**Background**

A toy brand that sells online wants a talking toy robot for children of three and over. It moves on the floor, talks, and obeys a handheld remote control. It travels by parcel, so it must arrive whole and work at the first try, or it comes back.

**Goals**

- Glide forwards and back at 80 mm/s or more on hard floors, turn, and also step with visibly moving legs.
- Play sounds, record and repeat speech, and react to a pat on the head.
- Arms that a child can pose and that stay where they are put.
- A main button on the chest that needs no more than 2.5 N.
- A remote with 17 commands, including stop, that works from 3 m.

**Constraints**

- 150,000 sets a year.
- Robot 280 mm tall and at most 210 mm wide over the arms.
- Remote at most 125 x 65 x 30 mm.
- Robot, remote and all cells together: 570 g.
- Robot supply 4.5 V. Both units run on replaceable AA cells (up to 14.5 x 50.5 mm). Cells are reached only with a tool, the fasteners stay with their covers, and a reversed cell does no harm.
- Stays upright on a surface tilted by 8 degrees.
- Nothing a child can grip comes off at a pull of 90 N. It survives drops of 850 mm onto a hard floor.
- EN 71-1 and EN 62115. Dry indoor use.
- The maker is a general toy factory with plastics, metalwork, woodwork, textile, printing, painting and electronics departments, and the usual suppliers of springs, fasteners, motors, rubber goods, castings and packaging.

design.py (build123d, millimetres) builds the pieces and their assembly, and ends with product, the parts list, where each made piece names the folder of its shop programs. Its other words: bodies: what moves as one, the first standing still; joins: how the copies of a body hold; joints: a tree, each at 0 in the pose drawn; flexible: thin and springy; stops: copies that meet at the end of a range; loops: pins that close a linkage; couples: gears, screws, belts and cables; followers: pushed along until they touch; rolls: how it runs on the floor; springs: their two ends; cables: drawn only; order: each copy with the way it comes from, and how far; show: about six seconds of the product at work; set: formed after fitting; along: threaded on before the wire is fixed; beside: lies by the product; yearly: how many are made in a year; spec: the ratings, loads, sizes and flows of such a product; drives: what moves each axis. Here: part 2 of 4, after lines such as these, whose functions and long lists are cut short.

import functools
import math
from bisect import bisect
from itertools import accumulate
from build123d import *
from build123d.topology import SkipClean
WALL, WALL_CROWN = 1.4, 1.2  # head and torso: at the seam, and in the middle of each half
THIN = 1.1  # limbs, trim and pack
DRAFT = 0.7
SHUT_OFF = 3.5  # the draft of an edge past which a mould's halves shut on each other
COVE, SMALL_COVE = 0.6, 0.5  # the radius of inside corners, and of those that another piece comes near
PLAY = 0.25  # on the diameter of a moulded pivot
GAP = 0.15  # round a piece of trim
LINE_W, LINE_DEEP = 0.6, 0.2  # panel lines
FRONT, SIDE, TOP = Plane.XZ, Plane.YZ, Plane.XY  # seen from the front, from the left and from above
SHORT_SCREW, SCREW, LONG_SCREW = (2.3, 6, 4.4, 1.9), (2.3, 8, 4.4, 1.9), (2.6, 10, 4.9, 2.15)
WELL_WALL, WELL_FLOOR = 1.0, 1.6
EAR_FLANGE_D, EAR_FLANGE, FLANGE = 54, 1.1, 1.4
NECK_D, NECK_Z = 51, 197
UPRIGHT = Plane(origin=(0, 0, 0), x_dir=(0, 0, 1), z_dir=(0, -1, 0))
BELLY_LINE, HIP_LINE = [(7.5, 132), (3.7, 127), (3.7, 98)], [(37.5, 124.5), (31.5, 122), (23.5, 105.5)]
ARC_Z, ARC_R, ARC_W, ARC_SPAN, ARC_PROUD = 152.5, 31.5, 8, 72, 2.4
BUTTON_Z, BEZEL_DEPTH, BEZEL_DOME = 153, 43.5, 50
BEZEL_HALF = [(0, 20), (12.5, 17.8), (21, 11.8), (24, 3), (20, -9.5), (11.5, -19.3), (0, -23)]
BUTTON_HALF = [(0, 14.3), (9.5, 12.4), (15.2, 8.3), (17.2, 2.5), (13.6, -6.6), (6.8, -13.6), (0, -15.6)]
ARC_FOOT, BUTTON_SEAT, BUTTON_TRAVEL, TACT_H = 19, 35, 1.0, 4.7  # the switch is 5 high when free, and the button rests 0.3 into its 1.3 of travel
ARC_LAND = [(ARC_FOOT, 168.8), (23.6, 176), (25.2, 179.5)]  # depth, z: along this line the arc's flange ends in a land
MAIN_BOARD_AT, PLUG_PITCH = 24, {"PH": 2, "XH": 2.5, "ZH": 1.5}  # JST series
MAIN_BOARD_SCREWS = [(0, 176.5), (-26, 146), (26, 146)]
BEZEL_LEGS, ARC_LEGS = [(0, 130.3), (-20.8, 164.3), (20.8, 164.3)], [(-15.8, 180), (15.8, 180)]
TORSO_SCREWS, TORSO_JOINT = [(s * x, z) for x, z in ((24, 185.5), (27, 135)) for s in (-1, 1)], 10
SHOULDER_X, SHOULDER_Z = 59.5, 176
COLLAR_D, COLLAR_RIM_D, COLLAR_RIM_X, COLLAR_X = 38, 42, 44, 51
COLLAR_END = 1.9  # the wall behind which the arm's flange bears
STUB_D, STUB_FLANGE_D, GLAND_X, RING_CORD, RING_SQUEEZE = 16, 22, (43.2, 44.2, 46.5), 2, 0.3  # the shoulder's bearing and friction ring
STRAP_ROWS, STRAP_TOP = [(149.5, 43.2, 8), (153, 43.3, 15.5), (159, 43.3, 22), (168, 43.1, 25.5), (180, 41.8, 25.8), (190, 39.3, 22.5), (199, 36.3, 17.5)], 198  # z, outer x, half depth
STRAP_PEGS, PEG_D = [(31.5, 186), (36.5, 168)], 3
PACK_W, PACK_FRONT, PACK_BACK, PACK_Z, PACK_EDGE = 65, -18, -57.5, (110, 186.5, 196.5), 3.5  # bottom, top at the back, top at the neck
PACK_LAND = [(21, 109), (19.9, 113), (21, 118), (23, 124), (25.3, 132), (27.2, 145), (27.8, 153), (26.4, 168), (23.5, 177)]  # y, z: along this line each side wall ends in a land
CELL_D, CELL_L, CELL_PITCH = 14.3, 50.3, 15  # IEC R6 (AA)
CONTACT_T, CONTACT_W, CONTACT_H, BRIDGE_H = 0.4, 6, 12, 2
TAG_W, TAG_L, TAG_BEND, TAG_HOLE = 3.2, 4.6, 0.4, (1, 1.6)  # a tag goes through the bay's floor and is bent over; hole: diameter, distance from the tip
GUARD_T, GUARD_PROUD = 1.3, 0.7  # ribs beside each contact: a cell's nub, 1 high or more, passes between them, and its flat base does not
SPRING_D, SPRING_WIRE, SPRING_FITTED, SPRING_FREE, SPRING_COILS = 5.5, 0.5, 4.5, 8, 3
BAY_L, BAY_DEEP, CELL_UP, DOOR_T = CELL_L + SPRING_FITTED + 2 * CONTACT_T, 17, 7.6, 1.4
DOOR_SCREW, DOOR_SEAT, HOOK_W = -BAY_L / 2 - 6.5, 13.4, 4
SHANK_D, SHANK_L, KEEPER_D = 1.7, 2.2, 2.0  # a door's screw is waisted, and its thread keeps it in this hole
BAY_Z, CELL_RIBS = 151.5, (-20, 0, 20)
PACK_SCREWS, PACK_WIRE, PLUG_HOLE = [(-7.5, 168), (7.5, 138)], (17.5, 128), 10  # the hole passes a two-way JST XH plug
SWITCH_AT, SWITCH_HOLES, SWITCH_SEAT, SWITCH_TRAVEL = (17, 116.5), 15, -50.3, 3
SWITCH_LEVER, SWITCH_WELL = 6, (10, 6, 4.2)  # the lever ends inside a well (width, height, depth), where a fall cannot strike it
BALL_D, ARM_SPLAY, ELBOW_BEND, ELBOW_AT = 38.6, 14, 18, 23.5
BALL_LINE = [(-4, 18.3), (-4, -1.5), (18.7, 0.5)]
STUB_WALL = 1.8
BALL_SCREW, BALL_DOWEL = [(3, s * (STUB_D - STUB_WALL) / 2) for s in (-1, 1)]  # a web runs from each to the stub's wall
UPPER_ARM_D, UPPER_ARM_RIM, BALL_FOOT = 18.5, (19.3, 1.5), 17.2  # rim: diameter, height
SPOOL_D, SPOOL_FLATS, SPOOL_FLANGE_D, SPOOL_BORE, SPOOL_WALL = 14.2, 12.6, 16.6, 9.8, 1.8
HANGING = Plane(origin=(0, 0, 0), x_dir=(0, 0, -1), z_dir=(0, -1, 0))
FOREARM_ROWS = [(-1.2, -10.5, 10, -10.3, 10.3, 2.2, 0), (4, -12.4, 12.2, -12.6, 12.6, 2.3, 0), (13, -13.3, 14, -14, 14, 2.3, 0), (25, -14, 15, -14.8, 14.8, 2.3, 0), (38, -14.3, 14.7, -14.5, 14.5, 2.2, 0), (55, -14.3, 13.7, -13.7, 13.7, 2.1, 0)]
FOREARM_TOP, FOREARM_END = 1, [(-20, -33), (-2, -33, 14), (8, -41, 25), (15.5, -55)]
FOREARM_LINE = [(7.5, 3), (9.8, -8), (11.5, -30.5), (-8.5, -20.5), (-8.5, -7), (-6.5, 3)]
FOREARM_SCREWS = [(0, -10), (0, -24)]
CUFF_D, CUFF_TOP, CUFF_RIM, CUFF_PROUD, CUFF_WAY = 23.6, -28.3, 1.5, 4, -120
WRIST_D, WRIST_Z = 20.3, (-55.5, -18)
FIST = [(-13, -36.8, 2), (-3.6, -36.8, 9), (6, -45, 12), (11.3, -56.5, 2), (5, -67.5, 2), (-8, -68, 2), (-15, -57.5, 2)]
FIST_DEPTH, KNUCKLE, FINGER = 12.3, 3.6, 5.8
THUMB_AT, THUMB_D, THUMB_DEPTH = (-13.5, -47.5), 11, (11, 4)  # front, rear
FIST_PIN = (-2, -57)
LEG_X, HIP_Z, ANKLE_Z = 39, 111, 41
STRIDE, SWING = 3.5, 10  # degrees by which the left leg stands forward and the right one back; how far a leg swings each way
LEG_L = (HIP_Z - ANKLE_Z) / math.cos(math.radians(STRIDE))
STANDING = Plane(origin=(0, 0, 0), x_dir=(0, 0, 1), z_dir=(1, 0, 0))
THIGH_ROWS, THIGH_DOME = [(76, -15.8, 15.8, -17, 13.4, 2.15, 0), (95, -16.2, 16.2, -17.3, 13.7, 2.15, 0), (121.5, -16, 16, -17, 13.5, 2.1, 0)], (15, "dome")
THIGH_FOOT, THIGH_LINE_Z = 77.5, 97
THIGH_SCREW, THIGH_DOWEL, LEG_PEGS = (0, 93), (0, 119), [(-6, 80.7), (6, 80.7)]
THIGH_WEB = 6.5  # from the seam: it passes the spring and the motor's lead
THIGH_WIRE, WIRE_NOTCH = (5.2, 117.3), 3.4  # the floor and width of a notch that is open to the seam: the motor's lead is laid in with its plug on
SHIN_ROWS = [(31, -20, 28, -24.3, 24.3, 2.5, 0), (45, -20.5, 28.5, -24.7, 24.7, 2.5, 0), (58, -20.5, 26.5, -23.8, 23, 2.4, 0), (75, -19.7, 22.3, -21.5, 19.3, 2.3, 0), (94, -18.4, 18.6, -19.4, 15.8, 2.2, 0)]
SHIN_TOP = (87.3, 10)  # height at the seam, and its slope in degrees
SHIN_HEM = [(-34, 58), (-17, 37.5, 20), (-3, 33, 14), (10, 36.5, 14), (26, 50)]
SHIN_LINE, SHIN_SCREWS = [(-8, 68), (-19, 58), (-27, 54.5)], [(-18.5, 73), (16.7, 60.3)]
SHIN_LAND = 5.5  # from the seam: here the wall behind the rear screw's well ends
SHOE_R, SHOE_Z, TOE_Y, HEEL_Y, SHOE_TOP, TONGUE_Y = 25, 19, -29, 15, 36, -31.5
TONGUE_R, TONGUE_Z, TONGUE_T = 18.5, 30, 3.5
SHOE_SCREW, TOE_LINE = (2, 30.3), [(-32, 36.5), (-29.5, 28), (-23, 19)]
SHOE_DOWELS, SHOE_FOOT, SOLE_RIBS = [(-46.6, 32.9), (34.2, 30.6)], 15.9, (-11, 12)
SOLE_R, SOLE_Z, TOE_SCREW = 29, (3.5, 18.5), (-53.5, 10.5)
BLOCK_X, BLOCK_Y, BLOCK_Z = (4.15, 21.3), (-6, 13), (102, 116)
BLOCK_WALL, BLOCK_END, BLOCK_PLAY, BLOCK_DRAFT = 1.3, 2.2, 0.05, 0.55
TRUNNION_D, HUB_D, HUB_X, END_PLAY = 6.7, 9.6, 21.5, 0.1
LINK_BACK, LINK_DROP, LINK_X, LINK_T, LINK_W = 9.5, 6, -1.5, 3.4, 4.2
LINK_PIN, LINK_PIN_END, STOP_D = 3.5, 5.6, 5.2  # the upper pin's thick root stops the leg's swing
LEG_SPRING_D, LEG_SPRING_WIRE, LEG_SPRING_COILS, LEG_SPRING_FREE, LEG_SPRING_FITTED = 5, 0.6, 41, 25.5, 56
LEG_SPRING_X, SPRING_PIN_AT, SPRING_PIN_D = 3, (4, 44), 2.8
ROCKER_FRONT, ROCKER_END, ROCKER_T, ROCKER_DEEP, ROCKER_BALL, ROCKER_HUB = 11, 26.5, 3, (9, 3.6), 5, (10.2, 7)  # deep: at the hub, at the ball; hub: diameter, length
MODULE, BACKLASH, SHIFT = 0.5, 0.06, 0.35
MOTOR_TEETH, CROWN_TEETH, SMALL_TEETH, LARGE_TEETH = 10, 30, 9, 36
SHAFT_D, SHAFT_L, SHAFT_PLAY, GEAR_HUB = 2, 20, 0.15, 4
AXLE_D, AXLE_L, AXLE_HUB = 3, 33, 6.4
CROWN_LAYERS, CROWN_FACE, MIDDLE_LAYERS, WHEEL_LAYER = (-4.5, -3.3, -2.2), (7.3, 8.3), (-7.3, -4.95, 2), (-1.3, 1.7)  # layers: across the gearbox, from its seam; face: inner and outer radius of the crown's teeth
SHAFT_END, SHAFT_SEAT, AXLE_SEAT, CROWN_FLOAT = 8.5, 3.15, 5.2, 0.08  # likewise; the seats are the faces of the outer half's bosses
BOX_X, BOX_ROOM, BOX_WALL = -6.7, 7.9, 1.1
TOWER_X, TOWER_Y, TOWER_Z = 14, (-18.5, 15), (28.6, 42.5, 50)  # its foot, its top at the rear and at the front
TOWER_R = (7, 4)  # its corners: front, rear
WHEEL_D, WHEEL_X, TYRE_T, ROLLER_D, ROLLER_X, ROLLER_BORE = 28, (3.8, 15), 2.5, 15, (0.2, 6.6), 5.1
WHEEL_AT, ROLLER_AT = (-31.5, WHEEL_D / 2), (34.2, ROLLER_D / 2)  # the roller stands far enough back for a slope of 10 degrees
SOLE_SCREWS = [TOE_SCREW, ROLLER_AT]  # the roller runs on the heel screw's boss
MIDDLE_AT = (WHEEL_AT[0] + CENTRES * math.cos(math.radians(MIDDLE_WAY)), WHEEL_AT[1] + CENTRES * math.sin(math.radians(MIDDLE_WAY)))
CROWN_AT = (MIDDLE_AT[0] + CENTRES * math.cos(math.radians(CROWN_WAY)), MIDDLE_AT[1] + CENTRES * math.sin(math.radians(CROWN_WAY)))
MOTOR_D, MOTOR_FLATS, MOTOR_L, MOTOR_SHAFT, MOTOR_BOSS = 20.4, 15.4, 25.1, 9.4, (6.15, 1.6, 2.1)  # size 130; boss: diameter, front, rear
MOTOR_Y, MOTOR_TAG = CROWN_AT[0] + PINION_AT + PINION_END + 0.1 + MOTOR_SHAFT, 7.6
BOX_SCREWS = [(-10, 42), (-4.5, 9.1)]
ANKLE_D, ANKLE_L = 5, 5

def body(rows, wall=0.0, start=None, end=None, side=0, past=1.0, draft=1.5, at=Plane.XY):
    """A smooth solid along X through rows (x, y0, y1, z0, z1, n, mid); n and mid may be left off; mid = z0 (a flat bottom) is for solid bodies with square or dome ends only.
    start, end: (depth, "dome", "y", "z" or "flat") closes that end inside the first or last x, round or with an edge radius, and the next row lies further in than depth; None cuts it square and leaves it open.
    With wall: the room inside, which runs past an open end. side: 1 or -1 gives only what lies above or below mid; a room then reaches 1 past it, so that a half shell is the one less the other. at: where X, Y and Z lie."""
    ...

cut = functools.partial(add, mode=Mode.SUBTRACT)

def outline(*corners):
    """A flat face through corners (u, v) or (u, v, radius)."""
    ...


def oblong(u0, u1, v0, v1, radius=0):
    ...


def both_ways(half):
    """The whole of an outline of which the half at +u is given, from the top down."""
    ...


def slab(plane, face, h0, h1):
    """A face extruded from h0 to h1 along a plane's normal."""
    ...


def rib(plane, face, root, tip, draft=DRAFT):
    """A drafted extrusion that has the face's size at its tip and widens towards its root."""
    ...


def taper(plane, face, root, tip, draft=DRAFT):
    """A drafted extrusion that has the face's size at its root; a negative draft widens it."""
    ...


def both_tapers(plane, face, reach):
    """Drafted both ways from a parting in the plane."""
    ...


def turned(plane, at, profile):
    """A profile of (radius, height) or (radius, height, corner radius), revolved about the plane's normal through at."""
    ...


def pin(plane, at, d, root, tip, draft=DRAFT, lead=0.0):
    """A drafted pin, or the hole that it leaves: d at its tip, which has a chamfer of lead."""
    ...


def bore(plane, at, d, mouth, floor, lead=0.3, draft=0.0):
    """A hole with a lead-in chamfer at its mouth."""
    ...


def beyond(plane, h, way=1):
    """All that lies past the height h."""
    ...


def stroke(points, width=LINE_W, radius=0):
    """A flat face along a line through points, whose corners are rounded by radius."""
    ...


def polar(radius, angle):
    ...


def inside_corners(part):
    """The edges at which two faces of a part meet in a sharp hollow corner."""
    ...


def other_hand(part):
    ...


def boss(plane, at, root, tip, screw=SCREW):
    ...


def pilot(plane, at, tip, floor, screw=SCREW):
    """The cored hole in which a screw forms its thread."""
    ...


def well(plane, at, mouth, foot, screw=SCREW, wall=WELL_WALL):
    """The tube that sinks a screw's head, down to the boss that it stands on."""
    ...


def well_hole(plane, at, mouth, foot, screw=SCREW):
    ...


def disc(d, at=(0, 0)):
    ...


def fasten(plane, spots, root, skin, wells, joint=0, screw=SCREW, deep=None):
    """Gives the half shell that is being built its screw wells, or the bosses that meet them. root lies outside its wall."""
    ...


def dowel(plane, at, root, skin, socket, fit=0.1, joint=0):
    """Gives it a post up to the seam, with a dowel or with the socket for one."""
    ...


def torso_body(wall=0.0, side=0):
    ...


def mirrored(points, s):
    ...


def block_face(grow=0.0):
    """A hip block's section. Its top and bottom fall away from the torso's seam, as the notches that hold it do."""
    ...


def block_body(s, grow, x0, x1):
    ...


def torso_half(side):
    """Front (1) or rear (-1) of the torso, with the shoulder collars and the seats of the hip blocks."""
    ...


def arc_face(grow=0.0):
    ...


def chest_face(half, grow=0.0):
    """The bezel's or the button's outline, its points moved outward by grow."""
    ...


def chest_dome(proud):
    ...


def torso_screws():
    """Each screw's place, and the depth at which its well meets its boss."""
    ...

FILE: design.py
def make_front_torso():
    skin = torso_body(WALL * 0.6)
    with BuildPart() as front:
        add(torso_half(1), clean=False)
        for line in (BELLY_LINE, HIP_LINE):
            for s in (1, -1):
                cut(slab(FRONT, stroke(mirrored(line, s), radius=3), 2, 50) - torso_body(LINE_DEEP))
        cut([slab(FRONT, arc_face(GAP), 15, 50), slab(FRONT, chest_face(BEZEL_HALF, GAP), 20, 50)])
        add([boss(FRONT, at, 45, joint, LONG_SCREW) & skin for at, joint in torso_screws()])
        add([boss(FRONT, at, 45, MAIN_BOARD_AT) & skin for at in MAIN_BOARD_SCREWS])
        cut([pilot(FRONT, at, joint, joint + (11.5 if at[1] > NECK_Z - 20 else 14), LONG_SCREW) for at, joint in torso_screws()])
        cut([pilot(FRONT, at, MAIN_BOARD_AT, MAIN_BOARD_AT + 6) for at in MAIN_BOARD_SCREWS])
    return front.part


def make_rear_torso():
    skin, floor = torso_body(WALL * 0.6), PACK_BACK + BAY_DEEP + THIN
    with BuildPart() as rear:
        add(torso_half(-1), clean=False)
        add([well(FRONT, at, -40, joint, LONG_SCREW) & skin for at, joint in torso_screws()])
        add(rib(FRONT, oblong(-0.5, 0.5, 90, HIP_Z - 3), -36, -1.1, 0.55) & skin)  # ties the rocker's post to the belly
        for at in PACK_SCREWS:
            add(turned(FRONT, at, [(0, floor), (2.5, floor), (2.6, floor + 3), (2.45, floor + 9), (0, floor + 9)]))
            cut(pilot(FRONT, at, floor, floor + 7.5))
        cut([well_hole(FRONT, at, -40, joint, LONG_SCREW) for at, joint in torso_screws()])
        cut(slab(FRONT, disc(PLUG_HOLE, PACK_WIRE), -45, -26))
    return rear.part


def make_light_arc():
    with BuildPart() as arc:
        add(taper(FRONT, arc_face(0.25), 15, 45, 1) & torso_body(-ARC_PROUD, 1), clean=False)
        fillet(arc.faces().filter_by(GeomType.BSPLINE).edges(), 2)
        add(taper(FRONT, arc_face(1.75), 12, 45, 1.2) & taper(FRONT, oblong(-34.6, 34.6, 150, 200), 12, 45, 1.2) & torso_body(WALL + 0.1, 1))  # flange
        cut([torso_body(WALL + 0.1 + FLANGE, 1), slab(SIDE, outline(*mirrored([(0, 150), (ARC_FOOT, 150), *ARC_LAND, (ARC_LAND[-1][0], 200), (0, 200)], -1)), -50, 50)])
        cut(taper(FRONT, arc_face(-1.5), 14, 45, 0.8) & torso_body(-0.3, 1))
        cut([slab(FRONT, disc(6, MAIN_BOARD_SCREWS[0]), 15, 45), *[slab(FRONT, disc(6.6, at), 15, 45) for at in TORSO_SCREWS[:2]]])
        for x, z in ARC_LEGS:  # the board bears on these
            turn = Pos(x, z) * Rot(0, 0, -math.degrees(math.atan2(x, z - ARC_Z)))
            add(rib(FRONT, turn * oblong(-0.7, 0.7, -3, 3), 40, MAIN_BOARD_AT) & torso_body(-1, 1))
    return arc.part


def chest_wall(half, grow, root, tip, draft):
    """A drafted wall round the bezel's or the button's outline, which is grown by grow at root."""
    lean = abs(tip - root) * math.tan(math.radians(draft))
    return Solid.make_loft([FRONT.offset(root) * chest_face(half, grow).outer_wire(), FRONT.offset(tip) * chest_face(half, grow - lean).outer_wire()], ruled=True)


def make_chest_bezel():
    with BuildPart() as bezel:
        add(chest_wall(BEZEL_HALF, 0.1, 26, 46, DRAFT) & chest_dome(0), clean=False)
        fillet(bezel.faces().filter_by(GeomType.SPHERE).edges(), 1.5)
        add(slab(FRONT, chest_face(BEZEL_HALF, 1.4), 26, 46) & torso_body(WALL + 0.1, 1))  # flange
        cut(torso_body(WALL + 0.1 + FLANGE, 1))
        with BuildPart(mode=Mode.SUBTRACT):
            add(chest_wall(BEZEL_HALF, -1.4, 25, 46, DRAFT) & chest_dome(-THIN), clean=False)
            cut(chest_wall(BUTTON_HALF, PLAY + 1.3, BUTTON_SEAT, 47, -DRAFT))
        cut(chest_wall(BUTTON_HALF, PLAY + 0.1, 30, 47, DRAFT))
        cut(slab(FRONT, disc(6, MAIN_BOARD_SCREWS[0]), 15, 45))
        add([pin(FRONT, at, 2, 40, MAIN_BOARD_AT) & torso_body(WALL + 0.5, 1) for at in BEZEL_LEGS])  # the board bears on these
    return bezel.part


def make_chest_button():
    with BuildPart() as button:
        add(chest_wall(BUTTON_HALF, 0.05, 26, 46, DRAFT) & chest_dome(0.4), clean=False)
        fillet(button.faces().filter_by(GeomType.SPHERE).edges(), 0.7)
        add(slab(FRONT, chest_face(BUTTON_HALF, 1.2), BUTTON_SEAT - FLANGE - 1, BUTTON_SEAT))
        cut(beyond(FRONT, BUTTON_SEAT - FLANGE, -1))
        cut(chest_wall(BUTTON_HALF, -1.4, BUTTON_SEAT - 2, 47, DRAFT) & chest_dome(0.4 - THIN))
        add(pin(FRONT, (0, BUTTON_Z), 3.2, BEZEL_DEPTH - 0.5, MAIN_BOARD_AT + TACT_H))
    return button.part


@functools.cache
def strap_body(wall=0.0, side=1):
    return body([(z, -x, x, -d, d, 5, 0) for z, x, d in STRAP_ROWS], wall, side=side, at=UPRIGHT)


@functools.cache
def make_strap():
    """Front left and rear right."""
    with BuildPart() as strap:
        add(strap_body() & taper(FRONT, oblong(22, 70, 60, STRAP_TOP), 0, 40), clean=False)
        cut(strap_body(THIN) & taper(FRONT, oblong(0, 70, 153, STRAP_TOP - THIN), -2, 40))
        cut(torso_body(-GAP, 1))
        cut([slab(SIDE, disc(COLLAR_D + 2 * GAP, (0, SHOULDER_Z)), 10, 60), slab(TOP, disc(NECK_D + 1), 190, 205)])
        add([pin(FRONT, at, PEG_D - 0.15, 30, 14, 0.55, 0.4) & strap_body(THIN / 2) for at in STRAP_PEGS])
    return strap.part


def make_mirrored_strap():
    return other_hand(make_strap())


# ---------------------------------------------------------------- cell bays. Each is drawn on its floor, opening upward, its hooks towards +y.


def cell_places(count):
    """Each cell's x, and which way its plus points."""
    return [((k - (count - 1) / 2) * CELL_PITCH, (-1) ** (count - k)) for k in range(count)]


def contact_places(count):
    """(x, end of the bay, cells that it spans) for each contact: bridges join plus to minus, the other two take the leads."""
    cells = cell_places(count)
    bridges = [((a + b) / 2, way, 2) for (a, way), (b, _) in zip(cells, cells[1:])]
    return bridges + [(cells[0][0], -cells[0][1], 1), (*cells[-1], 1)]


def door_face(count, grow=0.0):
    x, y, tab = count * CELL_PITCH / 2 + 1.6 + grow, BAY_L / 2 + 1.4 + grow, 4.2 + grow
    return outline((x, y, 1.5), (-x, y, 1.5), (-x, -y, 1.5), (-tab, -y), (-tab, DOOR_SCREW - tab, tab - 0.2), (tab, DOOR_SCREW - tab, tab - 0.2), (tab, -y), (x, -y, 1.5))


def bay_face(count, grow=0.0):
    x, y = count * CELL_PITCH / 2 + 0.15 + grow, BAY_L / 2 + 0.05 + grow
    return oblong(-x, x, -y, y)


def hook_xs(count):
    """One hook between each two cells."""
    return [x + CELL_PITCH / 2 for x, _ in cell_places(count)[:-1]]


def hook_window(x, grow=0.0):
    """A notch in the tub's rim, which runs on under the shell's wall."""
    w, ledge = HOOK_W / 2 + 0.2 + grow, BAY_DEEP - DOOR_T
    return slab(TOP, oblong(x - w, x + w, BAY_L / 2 - 0.3, BAY_L / 2 + 4.4), ledge - 1.8 - grow, ledge + 0.05)


def bay_tub(count):
    """The tub, the frame under the door and the boss for its screw."""
    ledge = BAY_DEEP - DOOR_T
    with BuildPart() as tub:
        add(rib(TOP, bay_face(count, THIN), BAY_DEEP - 0.5, -THIN))
        add(slab(TOP, door_face(count, 1.3), ledge - 1.4, BAY_DEEP - 0.5))
        add([pin(TOP, (0, DOOR_SCREW), 10, ledge, DOOR_SEAT - 1.4), boss(TOP, (0, DOOR_SCREW), DOOR_SEAT, DOOR_SEAT - 8.7)])
    return tub.part


def bay_room(count):
    """What the cells, the contacts and the door take up."""
    legs = [(x, end) for x, _ in cell_places(count) for end in (-1, 1)]
    with BuildPart() as room:
        add(rib(TOP, bay_face(count), BAY_DEEP + 1, 0))
        for x, end in legs:
            for s in (-1, 1):  # beside each contact, a guard against a reversed cell, and a lip that holds the contact against the end wall
                edge, face = x + s * CONTACT_W / 2, BAY_L / 2 - CONTACT_T
                cut(rib(TOP, oblong(edge + s * 0.2, edge + s * (0.2 + GUARD_T), end * (face - GUARD_PROUD), end * (face + 2)), -1, CONTACT_H - BRIDGE_H - 0.2, 0.55))
                cut(slab(TOP, oblong(edge - s * 0.9, edge + s * 0.9, end * (face - 0.98), end * (face - 0.08)), -1, 3))
        cut([slab(FRONT, outline((x + CELL_PITCH / 2 - 1.5, -1), (x + CELL_PITCH / 2 + 1.5, -1), (x + CELL_PITCH / 2 + 0.5, 3.6), (x + CELL_PITCH / 2 - 0.5, 3.6)), y - 0.75, y + 0.75) for x, _ in cell_places(count)[:-1] for y in CELL_RIBS])
        cut([slab(TOP, oblong(-30, 30, y - 0.75, y + 0.75), -1, CELL_UP - CELL_D / 2) for y in CELL_RIBS])  # the cells lie on these ribs and between their noses
        add([slab(TOP, door_face(count, GAP), BAY_DEEP - DOOR_T, BAY_DEEP + 1), slab(TOP, disc(7.5, (0, DOOR_SCREW)), DOOR_SEAT, BAY_DEEP)])
        add([pilot(TOP, (0, DOOR_SCREW), DOOR_SEAT, DOOR_SEAT - 7.4), *[hook_window(x) for x in hook_xs(count)]])
        add([slab(TOP, oblong(x - TAG_W / 2 - 0.2, x + TAG_W / 2 + 0.2, end * (BAY_L / 2 - 1), end * (BAY_L / 2 + 0.05)), -3, 0) for x, end in legs])
    return room.part


def cell_door(count):
    ledge, y = BAY_DEEP - DOOR_T, BAY_L / 2
    with BuildPart() as door:
        add(slab(TOP, door_face(count), ledge, BAY_DEEP))
        add(slab(TOP, disc(7.2, (0, DOOR_SCREW)), DOOR_SEAT, ledge))
        cut([pin(TOP, (0, DOOR_SCREW), SCREW[2] + 0.6, BAY_DEEP + 1, DOOR_SEAT + WELL_FLOOR, 0.6), slab(TOP, disc(KEEPER_D, (0, DOOR_SCREW)), DOOR_SEAT, BAY_DEEP)])
        add([slab(SIDE, outline((y - 2, ledge + 0.5), (y - 2, ledge - 1.4), (y + 2.6, ledge - 1.4), (y + 3.4, ledge - 0.6), (y + 3.4, ledge - 0.1), (y + 1.4, ledge - 0.1), (y + 1.4, ledge + 0.5)), x - HOOK_W / 2, x + HOOK_W / 2) for x in hook_xs(count)])
        add([slab(TOP, oblong(-count * CELL_PITCH / 2 + 3, count * CELL_PITCH / 2 - 3, at - 0.5, at + 0.5), CELL_UP + CELL_D / 2 + 0.25, ledge) for at in CELL_RIBS])
    return door.part


PACK_BAY = Location(Plane(origin=(0, -PACK_BACK - BAY_DEEP, BAY_Z), x_dir=(-1, 0, 0), z_dir=(0, 1, 0)))


def pack_body(wall=0.0):
    (bottom, low, high), x = PACK_Z, PACK_W / 2 - wall
    with BuildPart() as pack:
        add(Solid.make_loft([FRONT.offset(PACK_FRONT + wall) * oblong(-x - 0.5, x + 0.5, bottom + wall - 0.5, high - wall + 0.25 * wall, 5 - wall).outer_wire(),
                             FRONT.offset(PACK_BACK + wall) * oblong(-x, x, bottom + wall, low - wall + 0.25 * wall, 5 - wall).outer_wire()], ruled=True), clean=False)
        fillet(pack.faces().sort_by(Axis.Y)[-1].edges(), PACK_EDGE - wall)
    return pack.part


def pack_land(grow=0.0):
    """What is taken off the front of the pack's side walls, where they would run out on the torso."""
    with BuildSketch() as land:
        with BuildLine():
            edge = Spline(*[(y + grow, z) for y, z in PACK_LAND])
            Polyline(edge @ 1, (10, PACK_LAND[-1][1] + 8), (10, PACK_LAND[0][1] - 8), edge @ 0)
        make_face()
    return slab(SIDE, land.face(), -PACK_W, PACK_W)


def switch_well(wall=0.0, mouth=PACK_BACK - 1):
    (x, z), (w, h, deep) = SWITCH_AT, SWITCH_WELL
    return rib(FRONT, oblong(x - w / 2 - wall, x + w / 2 + wall, z - h / 2 - wall, z + h / 2 + wall, 1 + wall), mouth, PACK_BACK + deep + wall)


def make_back_pack():
    (x, z), screws = SWITCH_AT, [(SWITCH_AT[0] + s * SWITCH_HOLES / 2, SWITCH_AT[1]) for s in (-1, 1)]
    with BuildPart() as pack:
        add(pack_body(), clean=False)
        cut(pack_body(THIN))
        cut(torso_body(-2 * GAP, -1))
        cut([strap_body(-GAP, -1), slab(TOP, disc(NECK_D + 1), 190, 205)])
        cut(pack_land())
        add(PACK_BAY * bay_tub(3))
        add([switch_well(THIN, PACK_BACK + 0.5), *[boss(FRONT, at, PACK_BACK + 0.5, SWITCH_SEAT) for at in screws]])
        cut([PACK_BAY * bay_room(3), switch_well()])
        cut([pilot(FRONT, at, SWITCH_SEAT, SWITCH_SEAT - 6.2) for at in screws])
        cut(slab(FRONT, oblong(x - 1.9 - SWITCH_TRAVEL / 2, x + 1.9 + SWITCH_TRAVEL / 2, z - 1.8, z + 1.8), PACK_BACK, SWITCH_SEAT))
        cut([slab(FRONT, disc(SCREW[0] + 0.3, at), PACK_BACK + BAY_DEEP - 1, -30) for at in PACK_SCREWS])
    return pack.part


def make_pack_door():
    return cell_door(3)


def contact_legs(span):
    return [(k - (span - 1) / 2) * CELL_PITCH for k in range(span)]


def contact_corners(span, tag=TAG_L, tip=0.8):
    """A contact in the flat: a leg for each cell, with a tag at its foot, and a bridge across the top."""
    legs, w, t, corners = contact_legs(span), CONTACT_W / 2, TAG_W / 2, []
    for x in legs:
        corners += [(x - w, CONTACT_H - BRIDGE_H)] * (x > legs[0])
        corners += [(x - w, 0, 0.4), (x - t, 0), *[(x + s * t, -tag, tip)[:3 if tip else 2] for s in (-1, 1)], (x + t, 0), (x + w, 0, 0.4)]
        corners += [(x + w, CONTACT_H - BRIDGE_H)] * (x < legs[-1])
    return [*corners, (legs[-1] + w, CONTACT_H, 0.8), (legs[0] - w, CONTACT_H, 0.8)]


TAG_KNEE = THIN + 0.02 - TAG_BEND  # how far a tag runs straight
TAG_TIP = CONTACT_T + TAG_BEND + TAG_L - TAG_KNEE - math.pi / 2 * (TAG_BEND + CONTACT_T / 2)  # how far it reaches under the floor


def contact(span):
    """As set: its tags are bent over under the bay's floor."""
    r, centre = TAG_BEND + CONTACT_T, (-TAG_KNEE, TAG_BEND + CONTACT_T)
    knee = ((disc(2 * r, centre) - disc(2 * TAG_BEND, centre)) & oblong(-TAG_KNEE - r, -TAG_KNEE, 0, r)).face()
    with BuildPart() as plate:
        with BuildSketch():
            add(outline(*contact_corners(span, TAG_KNEE, 0)))
        extrude(amount=CONTACT_T)
        for x in contact_legs(span):
            left, right = x - TAG_W / 2, x + TAG_W / 2
            add([slab(SIDE, knee, left, right), slab(FRONT, outline((left, r), (right, r), (right, TAG_TIP, 0.8), (left, TAG_TIP, 0.8)), TAG_KNEE + TAG_BEND, TAG_KNEE + r)])
        if span == 1:  # takes the lead
            cut(slab(FRONT, disc(TAG_HOLE[0], (0, TAG_TIP - TAG_HOLE[1])), 0, 3))
    return plate.part


def make_bridge_contact():
    return contact(2)


def make_end_contact():
    return contact(1)


def coil(d, wire, length):
    with BuildPart() as spring:
        with BuildSketch():
            Circle(d / 2)
            Circle(d / 2 - wire, mode=Mode.SUBTRACT)
        extrude(amount=length)
    return spring.part


def make_cell_spring():
    return coil(SPRING_D, SPRING_WIRE, SPRING_FITTED)


# ---------------------------------------------------------------- arms

SPLAYED, ELBOW = Rot(0, -ARM_SPLAY, 0), Pos(0, 0, -ELBOW_AT) * Rot(-ELBOW_BEND, 0, 0)


def ball_body(side, wall=0.0):
    """Half a ball, flat against the collar and on the upper arm; a room reaches past the seam."""
    ball = Solid.make_sphere(BALL_D / 2 - wall, Plane((0, 0, 0), x_dir=(-1, 0, 0), z_dir=(0, -side, 0)), -5 if wall else 0)
    start = -3 * side * bool(wall)
    return ball & taper(FRONT, oblong(COLLAR_X - SHOULDER_X + 0.2 + wall * STUB_WALL / THIN, 30, -30, 30), start, 25 * side) & SPLAYED * taper(FRONT, oblong(-40, 40, wall * SPOOL_WALL / THIN - BALL_FOOT, 40), start, 25 * side)


def spool_neck(grow=0.0):
    """Its flats keep the upper arm from turning."""
    return (disc(SPOOL_D + 2 * grow) & oblong(-SPOOL_FLATS / 2 - grow, SPOOL_FLATS / 2 + grow, -10, 10)).face()


@functools.cache
def ball_half(side):
    half, skin = beyond(FRONT, 0, side), ball_body(side, THIN / 2)
    end, inner, outer, wall = (x - SHOULDER_X for x in (GLAND_X[0] - 0.4, GLAND_X[2] + 0.35, COLLAR_X - COLLAR_END - 0.3, COLLAR_X + 0.2 + STUB_WALL))
    with BuildPart() as ball:
        add(ball_body(side), clean=False)
        add(pin(SIDE, (0, 0), STUB_D, outer + 3.5, end, 0, 0.4) & half)
        add(slab(SIDE, disc(STUB_FLANGE_D), inner - 1, outer + 1) & taper(FRONT, oblong(inner, outer, -20, 20), 0, 12 * side))
        cut([ball_body(side, THIN), SPLAYED * slab(TOP, spool_neck(0.05), -BALL_FOOT - 2, 3 - BALL_FOOT)])
        add([rib(FRONT, oblong(COLLAR_X - SHOULDER_X, x, z - 0.5, z + 0.5), 20 * side, 0, 0.55) & skin for x, z in (BALL_SCREW, BALL_DOWEL)])
        fasten(FRONT, [BALL_SCREW], 22 * side, skin, side < 0, deep=14)
        dowel(FRONT, BALL_DOWEL, 22 * side, skin, side < 0)
        fillet(inside_corners(ball.part).filter_by(GeomType.BSPLINE).filter_by_position(Axis.X, wall - 0.3, BALL_D / 2), SMALL_COVE)
        cut(slab(SIDE, disc(STUB_D - 2 * STUB_WALL), end - 1, wall + 1))
        cut(slab(FRONT, stroke(BALL_LINE, radius=2.5), side * 3, side * 25) - Solid.make_sphere(BALL_D / 2 - LINE_DEEP, Plane((0, 0, 0), x_dir=(0, 1 * side, 0), z_dir=(1, 0, -1))))
    return ball.part


def make_left_ball_front():
    return ball_half(1)


def make_left_ball_rear():
    return ball_half(-1)


def make_right_ball_front():
    return other_hand(ball_half(1))


def make_right_ball_rear():
    return other_hand(ball_half(-1))

def make_upper_arm():
    top, foot = -BALL_FOOT - 0.02, FOREARM_TOP + 0.02
    between = lambda low, high: both_tapers(SIDE, oblong(-20, 20, low, high), 12)
    with BuildPart() as spool:
        add(slab(TOP, disc(UPPER_ARM_D), -35, -10) & between(-40, top) & ELBOW * between(foot, 30), clean=False)
        add(slab(TOP, disc(UPPER_ARM_RIM[0]), -35, -10) & between(top - UPPER_ARM_RIM[1], top) & ELBOW * between(foot, 30))
        add([slab(TOP, spool_neck(), top - 1, top + SPOOL_WALL + 1), ELBOW * slab(TOP, spool_neck(), foot - SPOOL_WALL - 1, foot + 1)])
        add(slab(TOP, disc(SPOOL_FLANGE_D), -25, 0) & between(top + SPOOL_WALL + 0.2, top + SPOOL_WALL + 0.2 + FLANGE))
        add(ELBOW * (slab(TOP, disc(SPOOL_FLANGE_D), -9, 9) & between(foot - SPOOL_WALL - 0.2 - FLANGE, foot - SPOOL_WALL - 0.2)))
        cut(pin(TOP, (0, 0), SPOOL_BORE, -10, -32, 0.6))
    return spool.part


@functools.cache
def forearm_body(wall=0.0, side=0):
    return body(FOREARM_ROWS, wall, side=side, at=HANGING)


def above_cuff(top, shift=0.0):
    """The forearm seen from the front, down to its slanted end, which is moved towards the fist by shift."""
    du, dv = polar(shift, CUFF_WAY)
    end = [(p[0] + du, p[1] + dv, *p[2:]) for p in FOREARM_END]
    return outline(*end, (22, end[-1][1]), (22, top), (end[0][0], top))


@functools.cache
def forearm_half(side):
    skin = forearm_body(THIN / 2, side)
    with BuildPart() as forearm:
        add(forearm_body(0, side) & taper(FRONT, above_cuff(FOREARM_TOP), 0, 20 * side), clean=False)
        cut(forearm_body(THIN, side) & taper(FRONT, oblong(-30, 30, -70, FOREARM_TOP - SPOOL_WALL), -2 * side, 20 * side))
        cut(slab(TOP, spool_neck(0.05), -3, 3))
        cut(slab(FRONT, stroke(FOREARM_LINE, radius=2), side * 2, side * 20) - forearm_body(LINE_DEEP, side))
        fasten(FRONT, FOREARM_SCREWS, 18 * side, skin, side < 0, deep=11.5)
    return forearm.part


def make_left_forearm_front():
    return forearm_half(1)


def make_left_forearm_rear():
    return forearm_half(-1)


def make_right_forearm_front():
    return other_hand(forearm_half(1))


def make_right_forearm_rear():
    return other_hand(forearm_half(-1))


def make_cuff():
    across = lambda shift: slab(FRONT, above_cuff(0, shift), -20, 20)
    with BuildPart() as cuff:
        add(turned(TOP, (0, 0), [(0, CUFF_TOP), (CUFF_D / 2 - 0.1, CUFF_TOP), (CUFF_D / 2 + 0.15, -52), (0, -52)]) & across(CUFF_RIM / 2), clean=False)
        add((pin(TOP, (0, 0), CUFF_D, -30, -60, 0.6) & across(CUFF_PROUD)) - across(CUFF_RIM / 2))
        add((forearm_body(0.2) & across(CUFF_RIM) & beyond(TOP, -53.5)) - across(0.05))
        cut(pin(TOP, (0, 0), WRIST_D + 0.1, -62, CUFF_TOP + 1, 0.6))
    return cuff.part


def fist_body(side, wall=0.0):
    """The faceted block of the hand with its thumb and its wrist."""
    face = outline(*FIST)
    middle, span = face.bounding_box().center(), face.bounding_box().size.X / 2
    ring = lambda inset, h: FRONT.offset(side * h) * face.outer_wire().scale(1 - inset / span, about=middle)
    start, r, depth = -bool(wall), THUMB_D / 2 - wall, THUMB_DEPTH[side < 0] - wall
    with BuildPart() as fist:
        fingers = [ring(0.1, FINGER - LINE_DEEP), ring(0.6, FINGER)] if not wall else []  # the outer finger stands back
        add(Solid.make_loft([ring(wall, start), *fingers, ring(wall + 0.65, FIST_DEPTH - KNUCKLE - 0.4 * wall), ring(KNUCKLE + 0.4 * wall, FIST_DEPTH - wall)], ruled=True), clean=False)
        add(turned(FRONT, THUMB_AT, [(0, side * start), (r, side * start), (r - 0.2, side * depth, 3.5 - wall), (0, side * depth)]))
        add(slab(TOP, disc(WRIST_D - 2 * wall), WRIST_Z[0], WRIST_Z[1] + wall) & beyond(FRONT, side * start, side))
    return fist.part


@functools.cache
def fist_half(side):
    with BuildPart() as fist:
        add(fist_body(side), clean=False)
        cut(fist_body(side, THIN))
        cut(pin(FRONT, FOREARM_SCREWS[1], 5.3 if side > 0 else SCREW[2] + 2 * WELL_WALL + 1.1, 12 * side, 0, 0))  # the forearm's boss pins the wrist
        dowel(FRONT, FIST_PIN, (FIST_DEPTH - 1) * side, beyond(FRONT, 0, side), side < 0)
    return fist.part


def make_left_fist_front():
    return fist_half(1)


def make_left_fist_rear():
    return fist_half(-1)


def make_right_fist_front():
    return other_hand(fist_half(1))


def make_right_fist_rear():
    return other_hand(fist_half(-1))


# ---------------------------------------------------------------- legs

HIP, ANKLE, SHIN_SOCKET = (0, HIP_Z), (0, ANKLE_Z), (0, HIP_Z - LEG_L)
LINK_TOP, LINK_FOOT = (LINK_BACK, HIP_Z - LINK_DROP), (LINK_BACK, ANKLE_Z - LINK_DROP)


@functools.cache
def thigh_body(wall=0.0, side=0):
    return body(THIGH_ROWS, wall, end=THIGH_DOME, side=side, at=STANDING)


def thigh_half(side, outside=()):
    """Outer (1) or inner (-1), with whatever stands on its outside."""
    with BuildPart() as thigh:
        add(thigh_body(0, side) & taper(SIDE, oblong(-30, 30, THIGH_FOOT, 140), 0, 20 * side), clean=False)
        cut(slab(TOP, oblong(-30, 30, -30, 30), THIGH_LINE_Z - LINE_W / 2, THIGH_LINE_Z + LINE_W / 2) - thigh_body(LINE_DEEP, side))
        for feature in outside:
            add(feature)
        cut(thigh_body(THIN, side))
        cut([slab(SIDE, disc(PEG_D + 0.1, at), 9 * side, 20 * side) for at in LEG_PEGS])
        if side < 0:  # ties the hub to the dome and to the screw's well
            add(rib(SIDE, oblong(-0.55, 0.55, THIGH_SCREW[1], HIP_Z + 12), -20, -1, 0.55) & thigh_body(THIN / 2, side))
        add(rib(SIDE, oblong(-18, 18, THIGH_SCREW[1] - 0.5, THIGH_SCREW[1] + 0.5), 20 * side, THIGH_WEB * side, 0.55) & thigh_body(THIN / 2, side))  # braces the screw's boss fore and aft
        fasten(SIDE, [THIGH_SCREW], 20 * side, thigh_body(THIN / 2, side), side < 0, deep=11)
        dowel(SIDE, THIGH_DOWEL, 15 * side, thigh_body(THIN / 2, side), side > 0)
    return thigh.part


def make_outer_thigh():
    with BuildPart() as thigh:
        add(thigh_half(1), clean=False)
        for s in (1, -1):  # one of these keeps the spring and the link on their pin, on either leg
            add(rib(SIDE, oblong(s * LINK_BACK - 0.5, s * LINK_BACK + 0.5, LINK_TOP[1] - 4, LINK_TOP[1] + 4), 14, LINK_PIN_END + 0.25) & thigh_body(THIN / 2, 1))
    return thigh.part


def stop_slot(grow=0.0):
    """Passes the link's pin; its ends stop the leg's swing."""
    radius, way = math.hypot(LINK_BACK, LINK_DROP), -math.degrees(math.atan2(LINK_DROP, LINK_BACK))
    reach = SWING - math.degrees(PLAY / 2 / radius)
    with BuildSketch() as slot:
        with BuildLine(mode=Mode.PRIVATE) as middle:
            CenterArc(HIP, radius, way - reach, 2 * reach)
        SlotArc(middle.edge(), STOP_D + 0.2 + PLAY + 2 * grow)
    return slot.face()


def jaw_face(front, grow=0.0):
    """The room between the jaws that take a ball of the rocker, to so far in front of the ball's centre."""
    r = (ROCKER_BALL + PLAY) / 2 + grow
    return oblong(-ROCKER_FRONT - front, r + 0.2 - ROCKER_FRONT, HIP_Z - r, HIP_Z + r)


def jaw_room(grow=0.0):
    return rib(SIDE, jaw_face(1.8 + grow, grow - 0.03), -20, -6, 0.55)


def wire_notch(grow=0.0):
    (y, z), w = THIGH_WIRE, WIRE_NOTCH / 2 + grow
    return taper(SIDE, outline((y - w, z - grow, 1), (y + w, z - grow, 1), (y + w, z + 8), (y - w, z + 8)), 1, -15)


@functools.cache
def make_left_inner_thigh():
    end = HUB_X - LEG_X
    jaws = rib(SIDE, jaw_face(1.4, 1.2), -4, ROCKER_END - LEG_X - 2)  # open to the front, where the rocker goes in
    with BuildPart() as thigh:
        add(thigh_half(-1, [pin(SIDE, HIP, HUB_D, -10, end), jaws]), clean=False)
        add(pin(SIDE, HIP, HUB_D, end, 0, 0.6) & thigh_body(THIN / 2, -1))
        cut([bore(SIDE, HIP, TRUNNION_D + PLAY, end, 0.1, draft=BLOCK_DRAFT), slab(SIDE, stop_slot(), -20, -4), jaw_room(), wire_notch()])
    return thigh.part


def make_right_inner_thigh():
    return other_hand(make_left_inner_thigh())


@functools.cache
def shin_body(wall=0.0, side=0):
    return body(SHIN_ROWS, wall, side=side, at=STANDING)


def under_knee(side, drop=0.0):
    """All under the shin's sloping top; with a drop, under the lip, whose underside is drafted."""
    z, slope = SHIN_TOP[0] - drop, math.tan(math.radians(-DRAFT if drop and side > 0 else SHIN_TOP[1]))
    return slab(FRONT, outline((-30, z - 30 * slope), (30, z + 30 * slope), (30, 20), (-30, 20)), -40, 40)


def above_hem(side):
    return taper(SIDE, outline(*SHIN_HEM, (SHIN_HEM[-1][0], 110), (SHIN_HEM[0][0], 110)), 0, 30 * side)


@functools.cache
def shin_half(side):
    skin = shin_body(THIN / 2, side)
    with BuildPart() as shin:
        add(shin_body(0, side) & above_hem(side) & under_knee(side), clean=False)
        cut(slab(SIDE, stroke(SHIN_LINE, radius=8), 0.01 * side, 30 * side) - shin_body(LINE_DEEP, side))
        cut(shin_body(THIN, side) & under_knee(side, THIN))
        add([rib(SIDE, oblong(y - 0.6, y + 0.6, THIGH_FOOT + 0.8, SHIN_TOP[0] + 1), 23 * side, 9 * side, 0.6) & skin & under_knee(side, THIN / 2) for y, _ in LEG_PEGS])  # brace the pegs
        cut(thigh_body(-GAP, 0) & beyond(TOP, THIGH_FOOT + 0.5))
        add([pin(SIDE, at, PEG_D - 0.1, 23 * side, side * 10.5 if side > 0 else -14, 0.55, 0.3) & skin for at in LEG_PEGS])
        add(pin(SIDE, SHIN_SOCKET, ANKLE_D + 3.2, 26 * side, side * (TOWER_X + 0.2)) & skin)
        cut(bore(SIDE, SHIN_SOCKET, ANKLE_D + PLAY - 0.1, side * (TOWER_X + 0.2), side * (TOWER_X + 8.3), draft=0.55))
        fasten(SIDE, SHIN_SCREWS, 27 * side, skin, side < 0)
        if side < 0:  # opens the rear well where its wall would run out
            y, z = SHIN_SCREWS[1]
            cut(slab(FRONT, outline((-14, z - 2.4), (-SHIN_LAND, z - 1, 1), (-SHIN_LAND, z + 1, 1), (-14, z + 2.4)), -y, -y - 5))
    return shin.part


def make_left_outer_shin():
    return shin_half(1)


def make_left_inner_shin():
    return shin_half(-1)


def make_right_outer_shin():
    return other_hand(shin_half(1))


def make_right_inner_shin():
    return other_hand(shin_half(-1))


@functools.cache
def make_left_hip_block():
    (inner, outer), tip, shoulder = BLOCK_X, LEG_X + END_PLAY, LEG_X + LINK_X - LINK_T / 2 - 0.15
    with BuildPart() as block:
        add([block_body(1, 0, inner, outer), slab(SIDE, block_face(BLOCK_WALL), inner, inner + BLOCK_WALL)])  # the flange lies behind the inner bulkhead
        add([pin(SIDE, HIP, TRUNNION_D, outer, tip, BLOCK_DRAFT, 0.3), pin(SIDE, LINK_TOP, STOP_D, outer, shoulder, BLOCK_DRAFT)])
        add(pin(SIDE, LINK_TOP, LINK_PIN - 0.15, shoulder, LEG_X + LINK_PIN_END, BLOCK_DRAFT, 0.5))
        cut(block_body(1, -BLOCK_WALL, inner - 1, outer - BLOCK_END))
        cut([pin(SIDE, HIP, TRUNNION_D - 3.4, inner, tip - LONG_SCREW[1] - 2.5), pin(SIDE, LINK_TOP, 2, inner, outer + 3.5)])
        cut(pilot(SIDE, HIP, tip, tip - LONG_SCREW[1] - 0.8, LONG_SCREW))
    return block.part


def make_right_hip_block():
    return other_hand(make_left_hip_block())


def rod(length, d=SHAFT_D):
    with BuildPart() as wire:
        with BuildSketch():
            Circle(d / 2)
        extrude(amount=length)
        chamfer(wire.edges().filter_by(GeomType.CIRCLE), 0.3)
    return wire.part


def make_leg_link():  # keeps the sole flat
    eye = (LINK_PIN + 0.2) / 2
    with BuildPart() as link:
        with BuildSketch():
            with Locations((0, LEG_L / 2)):
                Rectangle(LINK_W, LEG_L)
            with Locations((0, 0), (0, LEG_L)):
                Circle(eye + 1.5)
                Circle(eye, mode=Mode.SUBTRACT)
        extrude(amount=LINK_T / 2, both=True)
        chamfer(link.edges().filter_by(GeomType.CIRCLE).filter_by(lambda edge: edge.radius < eye + 0.1), 0.3)
    return link.part


def make_leg_spring():  # it has a loop at each end
    return coil(LEG_SPRING_D, LEG_SPRING_WIRE, LEG_SPRING_FITTED)


def make_hip_rocker():
    (hub, long), (root, tip), post = ROCKER_HUB, ROCKER_DEEP, LONG_SCREW[2] + 0.6 + 2 * WELL_WALL
    with BuildPart() as rocker:
        add([pin(TOP, (0, 0), hub, 0, s * long / 2) for s in (1, -1)])
        add(slab(TOP, outline(*both_ways([(0, root / 2), (ROCKER_END - 2, tip / 2), (ROCKER_END, tip / 2), (ROCKER_END, -tip / 2), (ROCKER_END - 2, -tip / 2), (0, -root / 2)])), -ROCKER_T / 2, ROCKER_T / 2))
        with Locations((ROCKER_END, 0), (-ROCKER_END, 0)):
            Sphere(ROCKER_BALL / 2)
        cut(bore(TOP, (0, 0), post + PLAY, -long / 2, long / 2, draft=0.6))
    return rocker.part


# ---------------------------------------------------------------- feet


def stadium(radius):
    with BuildSketch() as sketch:
        with Locations((0, (TOE_Y + HEEL_Y) / 2)):
            SlotCenterToCenter(HEEL_Y - TOE_Y, 2 * radius, rotation=90)
    return sketch.face()


def domed(radius, z0, z1, top, bottom=0):
    """The foot's outline from z0 to z1, its edges rounded."""
    profile = outline((0, z0), (radius, z0, bottom) if bottom else (radius, z0), (radius, z1, top), (0, z1))
    with BuildPart() as solid:
        add([Pos(0, y) * Rot(0, 0, turn) * Solid.revolve(Plane.XZ * profile, 180, Axis.Z) for y, turn in ((HEEL_Y, 0), (TOE_Y, 180))])
        add([slab(FRONT, face, -HEEL_Y, -TOE_Y) for face in (profile, profile.mirror(Plane.YZ))])
    return solid.part


def shoe_body(side, wall=0.0):
    """Half the shoe, cut down to a deck behind its tongue."""
    r, y, z, start = SHOE_R - wall, TONGUE_Y - wall, SHOE_TOP - wall, -side * bool(wall)
    keep = taper(SIDE, outline((-70, SHOE_FOOT - wall), (60, SHOE_FOOT - wall), (60, z), (y, z), (y, 60), (-70, 60)), start, 30 * side)
    solid = domed(r, SHOE_FOOT - 3, SHOE_Z + r, r - 0.6)
    if not wall:
        solid += turned(FRONT, (0, TONGUE_Z), [(0, -y - 1), (TONGUE_R, -y - 1), (TONGUE_R, TONGUE_T - y, 2), (0, TONGUE_T - y + 4.5)])
    return solid & keep


def tower_face(grow=0.0):
    x, (front, rear) = TOWER_X + grow, (r + grow for r in TOWER_R)
    return outline((-x, TOWER_Y[0] - grow, front), (x, TOWER_Y[0] - grow, front), (x, TOWER_Y[1] + grow, rear), (-x, TOWER_Y[1] + grow, rear))


def deck_opening(side, gap=0.3):
    # passes the tower; its straight ends lean away from it towards the seam
    ends = []
    for y, way, r in zip(TOWER_Y, (-1, 1), TOWER_R):
        y, straight = y + way * gap, TOWER_X - r - 0.5
        ends.append([(-side, y + way * (straight + 1) * math.tan(math.radians(SHUT_OFF))), (side * straight, y), (side * (TOWER_X + gap), y, r + gap)])
    return outline(*ends[0], *ends[1][::-1])


@functools.cache
def shoe_half(side):
    skin, face = shoe_body(side, THIN / 2), BOX_X - BOX_ROOM - BOX_WALL
    with BuildPart() as shoe:
        add(shoe_body(side), clean=False)
        add(slab(TOP, stadium(SOLE_R - THIN - 0.4), SHOE_FOOT, SHOE_Z) & taper(SIDE, oblong(-70, 70, SHOE_FOOT, SOLE_Z[1] - THIN - 0.1), 0, 30 * side, 0.55))  # flange
        cut(slab(SIDE, stroke(TOE_LINE, radius=10), side * 15, side * 30) - domed(SHOE_R - LINE_DEEP, SHOE_FOOT, SHOE_Z + SHOE_R - LINE_DEEP, SHOE_R - 1))
        cut([shoe_body(side, THIN), slab(TOP, deck_opening(side), SHOE_TOP - 3, SHOE_TOP + 1)])
        for at in SHOE_DOWELS:
            dowel(SIDE, at, 15 * side, skin, side > 0)
        if side < 0:
            fasten(SIDE, [SHOE_SCREW], -27, skin, True, face - 0.05)
    return shoe.part


def make_left_outer_shoe():
    return shoe_half(1)


def make_left_inner_shoe():
    return shoe_half(-1)


def make_right_outer_shoe():
    return other_hand(shoe_half(1))


def make_right_inner_shoe():
    return other_hand(shoe_half(-1))


def sole_body(side, wall=0.0):
    z0, z1 = SOLE_Z[0] + wall, SOLE_Z[1] - wall
    return domed(SOLE_R - wall, z0 - 0.05, z1 + 0.05, 3 - 1.5 * wall, 2 - wall) & taper(SIDE, oblong(-70, 70, z0, z1), -side * bool(wall), 30 * side, 0.55)


def floor_windows(side, grow=0.0):
    """Notches for the gear's belly, the tyre and the roller."""
    notches = [(WHEEL_AT[0], 11.5, WHEEL_X[1] + 0.4), (ROLLER_AT[0], ROLLER_D / 2, ROLLER_X[1] + 0.2)] if side > 0 else [(WHEEL_AT[0], 7.6, BOX_X - BOX_ROOM - BOX_WALL - 0.3)]
    return [rib(SIDE, oblong(y - w - grow, y + w + grow, SOLE_Z[0] - 0.5, SOLE_Z[0] + THIN + 0.7), -side, x + side * grow, SHUT_OFF) for y, w, x in notches]


@functools.cache
def sole_half(side):
    skin, floor, box = sole_body(side, THIN / 2), SOLE_Z[0] + THIN, BOX_X + side * (BOX_ROOM + BOX_WALL + 0.1)
    with BuildPart() as sole:
        add(sole_body(side), clean=False)
        cut([sole_body(side, THIN), slab(TOP, stadium(SHOE_R + GAP), SOLE_Z[1] - 3, SHOE_Z), *floor_windows(side)])
        for y in SOLE_RIBS:  # carry the shoe's flange and the gearbox
            add(rib(SIDE, oblong(y - 0.55, y + 0.55, floor - 0.8, SHOE_FOOT - 0.1), side * SOLE_R, box, 0.55) & skin)
            add(taper(SIDE, oblong(y - 0.65, y + 0.65, floor - 0.7, motor_floor() - BOX_WALL + 0.05), box + side, 0, 0.55))
        if side > 0:  # ties the roller's boss to the floor, and ends the roller's play
            y, z = ROLLER_AT
            add(rib(SIDE, oblong(y - 0.8, y + 0.8, floor - 0.5, z + ROLLER_BORE / 2 + 1), 25, ROLLER_X[1] + 0.25, 0.55) & skin)
        fasten(SIDE, SOLE_SCREWS, 25 * side, skin, side < 0, deep=12)
    return sole.part


def make_left_outer_sole():
    return sole_half(1)


def make_left_inner_sole():
    return sole_half(-1)


def make_right_outer_sole():
    return other_hand(sole_half(1))


def make_right_inner_sole():
    return other_hand(sole_half(-1))


# ---------------------------------------------------------------- foot drive

BOX_SEAM = SIDE.offset(BOX_X)


def motor_floor():
    return CROWN_AT[1] - MOTOR_D / 2 - 0.2


def gear_case(side, wall=0.0):
    """Half the gearbox, or with its wall taken off, its room: round each gear, the motor and the tower that carries the ankle."""
    grow, start, end = BOX_WALL - wall, -side * bool(wall), side * (BOX_ROOM + BOX_WALL - wall)
    gear_r, top = MODULE * (LARGE_TEETH / 2 + 1), 2 * CROWN_AT[1] - motor_floor()
    bay = oblong(MIDDLE_AT[0] - 2, MOTOR_Y + MOTOR_L + 0.15 + grow, motor_floor() - grow, top + grow)
    foot, head, front, rear = TOWER_Z[0] + wall, TOWER_Z[2] + 1 + wall, TOWER_Y[0] + wall, TOWER_Y[1] - wall
    with BuildPart() as case:
        add([taper(BOX_SEAM, bay, start, end, 0.55), *[pin(BOX_SEAM, at, 2 * (gear_r + 0.15 + grow), start, end, 1) for at in (WHEEL_AT, MIDDLE_AT)]])
        add(slab(TOP, tower_face(0.02 - wall), foot - 1, head + 1) & taper(BOX_SEAM, oblong(front, rear, foot, head), start, 25 * side, 0.55))
    return case.part


def under_tower_rim(side, grow=0.0):
    """All that lies under the tower's open top, which falls away from the seam."""
    low, head = (z + grow for z in TOWER_Z[1:])
    return taper(BOX_SEAM, outline((-50, -5), (35, -5), (35, low), (TOWER_Y[1], low), (4, head), (-50, head)), -side, 25 * side, SHUT_OFF)


def lead_notch(grow=0.0):
    """Where the motor's leads enter the tower."""
    return taper(BOX_SEAM, oblong(TOWER_Y[1] - 2.5, TOWER_Y[1] + 1, TOWER_Z[0] + BOX_WALL + 0.15 - grow, SHOE_TOP - THIN + grow), -1, 3.6 + grow, SHUT_OFF)


@functools.cache
def gearbox_half(side):
    inside, outside = side * BOX_ROOM, side * (BOX_ROOM + BOX_WALL)
    skin, z, wall = gear_case(side, BOX_WALL / 2), CROWN_AT[1], side * TOWER_X - BOX_X
    with BuildPart() as box:
        add(gear_case(side) & under_tower_rim(side), clean=False)
        cut(gear_case(side, BOX_WALL))
        if side > 0:  # round the tower's floor
            fillet(inside_corners(box.part).filter_by_position(Axis.Z, TOWER_Z[0] + BOX_WALL, TOWER_Z[0] + BOX_WALL + 0.3), SMALL_COVE)
        fillet(inside_corners(box.part).filter_by_position(Axis.X, BOX_X + inside - 0.05, BOX_X + inside + 0.05), SMALL_COVE - 0.1)  # round the gears and the motor
        add(rib(BOX_SEAM, oblong(MOTOR_Y - 1.3, MOTOR_Y - 0.15, z - 11, z + 11), inside + side * 0.5, 0, 0.55))  # the motor's front wall
        cut(slab(FRONT, disc(MOTOR_BOSS[0] + 0.05, (BOX_X, z)), 3 - MOTOR_Y, -MOTOR_Y - MOTOR_L - 3))
        cut(slab(FRONT, oblong(BOX_X - 1.6, BOX_X + 1.6, z - 8.6, z + 8.6), -MOTOR_Y - MOTOR_L, -MOTOR_Y - MOTOR_L - 3))  # its tags
        floor = SHAFT_END + 0.1 if side > 0 else SHAFT_END - SHAFT_L - 0.1
        seats = (SHAFT_SEAT, SHAFT_SEAT) if side > 0 else (MIDDLE_LAYERS[0] - 0.15, inside)  # a boss holds the gate on the middle gear's back off the wall
        for at, seat in zip((MIDDLE_AT, CROWN_AT), seats):  # each shaft stands in the inner half, and the outer half's boss closes on its gear
            add(pin(BOX_SEAM, at, 4.4, outside - side * 0.5, floor + side))
            if seat != inside:
                add(pin(BOX_SEAM, at, 4.4, inside + side * 0.5, seat))
            cut(bore(BOX_SEAM, at, SHAFT_D + 0.03, seat, floor))
        end = WHEEL_X[0] - 0.2 - BOX_X if side > 0 else WHEEL_X[1] - AXLE_L - BOX_X
        add(pin(BOX_SEAM, WHEEL_AT, AXLE_D + 2.8, outside - side * 0.5, end))
        if side > 0:
            add(pin(BOX_SEAM, WHEEL_AT, AXLE_D + 2.8, inside + 0.5, AXLE_SEAT))
        cut(bore(BOX_SEAM, WHEEL_AT, AXLE_D + SHAFT_PLAY, AXLE_SEAT if side > 0 else inside, end + side))
        add(pin(SIDE, ANKLE, ANKLE_D - 0.1, side * (TOWER_X - 0.5), side * (TOWER_X + ANKLE_L), 0.55, 0.5))
        cut(pin(SIDE, ANKLE, 2.2, side * (TOWER_X - 3), side * (TOWER_X + ANKLE_L - 1.4), 0.55))
        shoulder = LINK_X + side * (LINK_T / 2 + 0.15)
        add(pin(SIDE, LINK_FOOT, LINK_PIN + 2.2, side * TOWER_X, shoulder) & slab(TOP, tower_face(-BOX_WALL / 2), 20, 60))
        anchor = LEG_SPRING_X + 1 if side > 0 else shoulder - 0.2  # the spring's pin crosses the link's plane between two bosses
        add(pin(SIDE, SPRING_PIN_AT, SPRING_PIN_D + 1.1 + 0.9 * (side > 0), side * (TOWER_X - 0.5), anchor))
        if side < 0:
            add(pin(SIDE, SPRING_PIN_AT, SPRING_PIN_D - 0.2, anchor, LEG_SPRING_X + 4, 0.55, 0.3))
            add(pin(SIDE, LINK_FOOT, LINK_PIN - 0.1, shoulder - 1, LINK_X + 4.4, 0.7, 0.3))
            cut(pin(SIDE, LINK_FOOT, 2.6, -TOWER_X - 1, shoulder - 1.4, 0.55))
            add(boss(BOX_SEAM, SHOE_SCREW, outside + 0.01, -0.7))
            cut(pilot(BOX_SEAM, SHOE_SCREW, outside, outside + 7.4))
        else:
            add(rib(SIDE, stroke([SPRING_PIN_AT, LINK_FOOT], 1), TOWER_X - 0.5, anchor + 2.6) & slab(TOP, tower_face(-BOX_WALL / 2), 20, 60))  # sets the spring's pull against the link's push
            cut(bore(SIDE, SPRING_PIN_AT, SPRING_PIN_D - 0.2, anchor, anchor + 6, draft=0.55))
            cut(bore(SIDE, LINK_FOOT, LINK_PIN - 0.15, shoulder, TOWER_X - BOX_WALL - 0.5, draft=0.55))
            cut(lead_notch())
        fasten(BOX_SEAM, BOX_SCREWS[:1], wall + side, skin, side < 0)
        fasten(BOX_SEAM, BOX_SCREWS[1:], outside + side, skin, side < 0)
    return box.part


def make_left_outer_gearbox():
    return gearbox_half(1)


def make_left_inner_gearbox():
    return gearbox_half(-1)


def make_right_outer_gearbox():
    return other_hand(gearbox_half(1))


def make_right_inner_gearbox():
    return other_hand(gearbox_half(-1))


def half_tooth(teeth, radius):
    """Half the angle of a 20 degree involute tooth at a radius. Pinions are shifted out and wheels in; the wheels give the backlash."""
    shift, pressure, pitch = math.copysign(SHIFT, 17 - teeth), math.radians(20), MODULE * teeth / 2
    thick = MODULE * (math.pi / 2 + 2 * shift * math.tan(pressure)) - BACKLASH * (shift < 0)
    involute = lambda a: math.tan(a) - a
    return math.degrees(thick / 2 / pitch + involute(pressure) - involute(pressure_at(teeth, radius)))


def pressure_at(teeth, radius):
    return math.acos(min(MODULE * teeth / 2 * math.cos(math.radians(20)) / radius, 1))


def toothed(teeth):
    """A gear's outline with a tooth on +x. A pinion's tips are cut back before they come to a point."""
    shift, pitch = math.copysign(SHIFT, 17 - teeth), MODULE * teeth / 2
    root, tip = pitch + MODULE * (shift - 1.2), pitch + MODULE * (1 + min(shift, 0.3 if teeth == MOTOR_TEETH else 0.15))
    radii, edges = [root, (root + tip) / 2, tip], []
    for k in range(teeth):
        turn = 360 * k / teeth
        up, down = ([polar(r, turn + way * half_tooth(teeth, r)) for r in radii[::-way]] for way in (-1, 1))
        edges += [Edge.make_three_point_arc(*up), Edge.make_line(up[-1], down[0]), Edge.make_three_point_arc(*down), Edge.make_line(down[-1], polar(root, turn + 360 / teeth - half_tooth(teeth, root)))]
    return Face(Wire(edges))
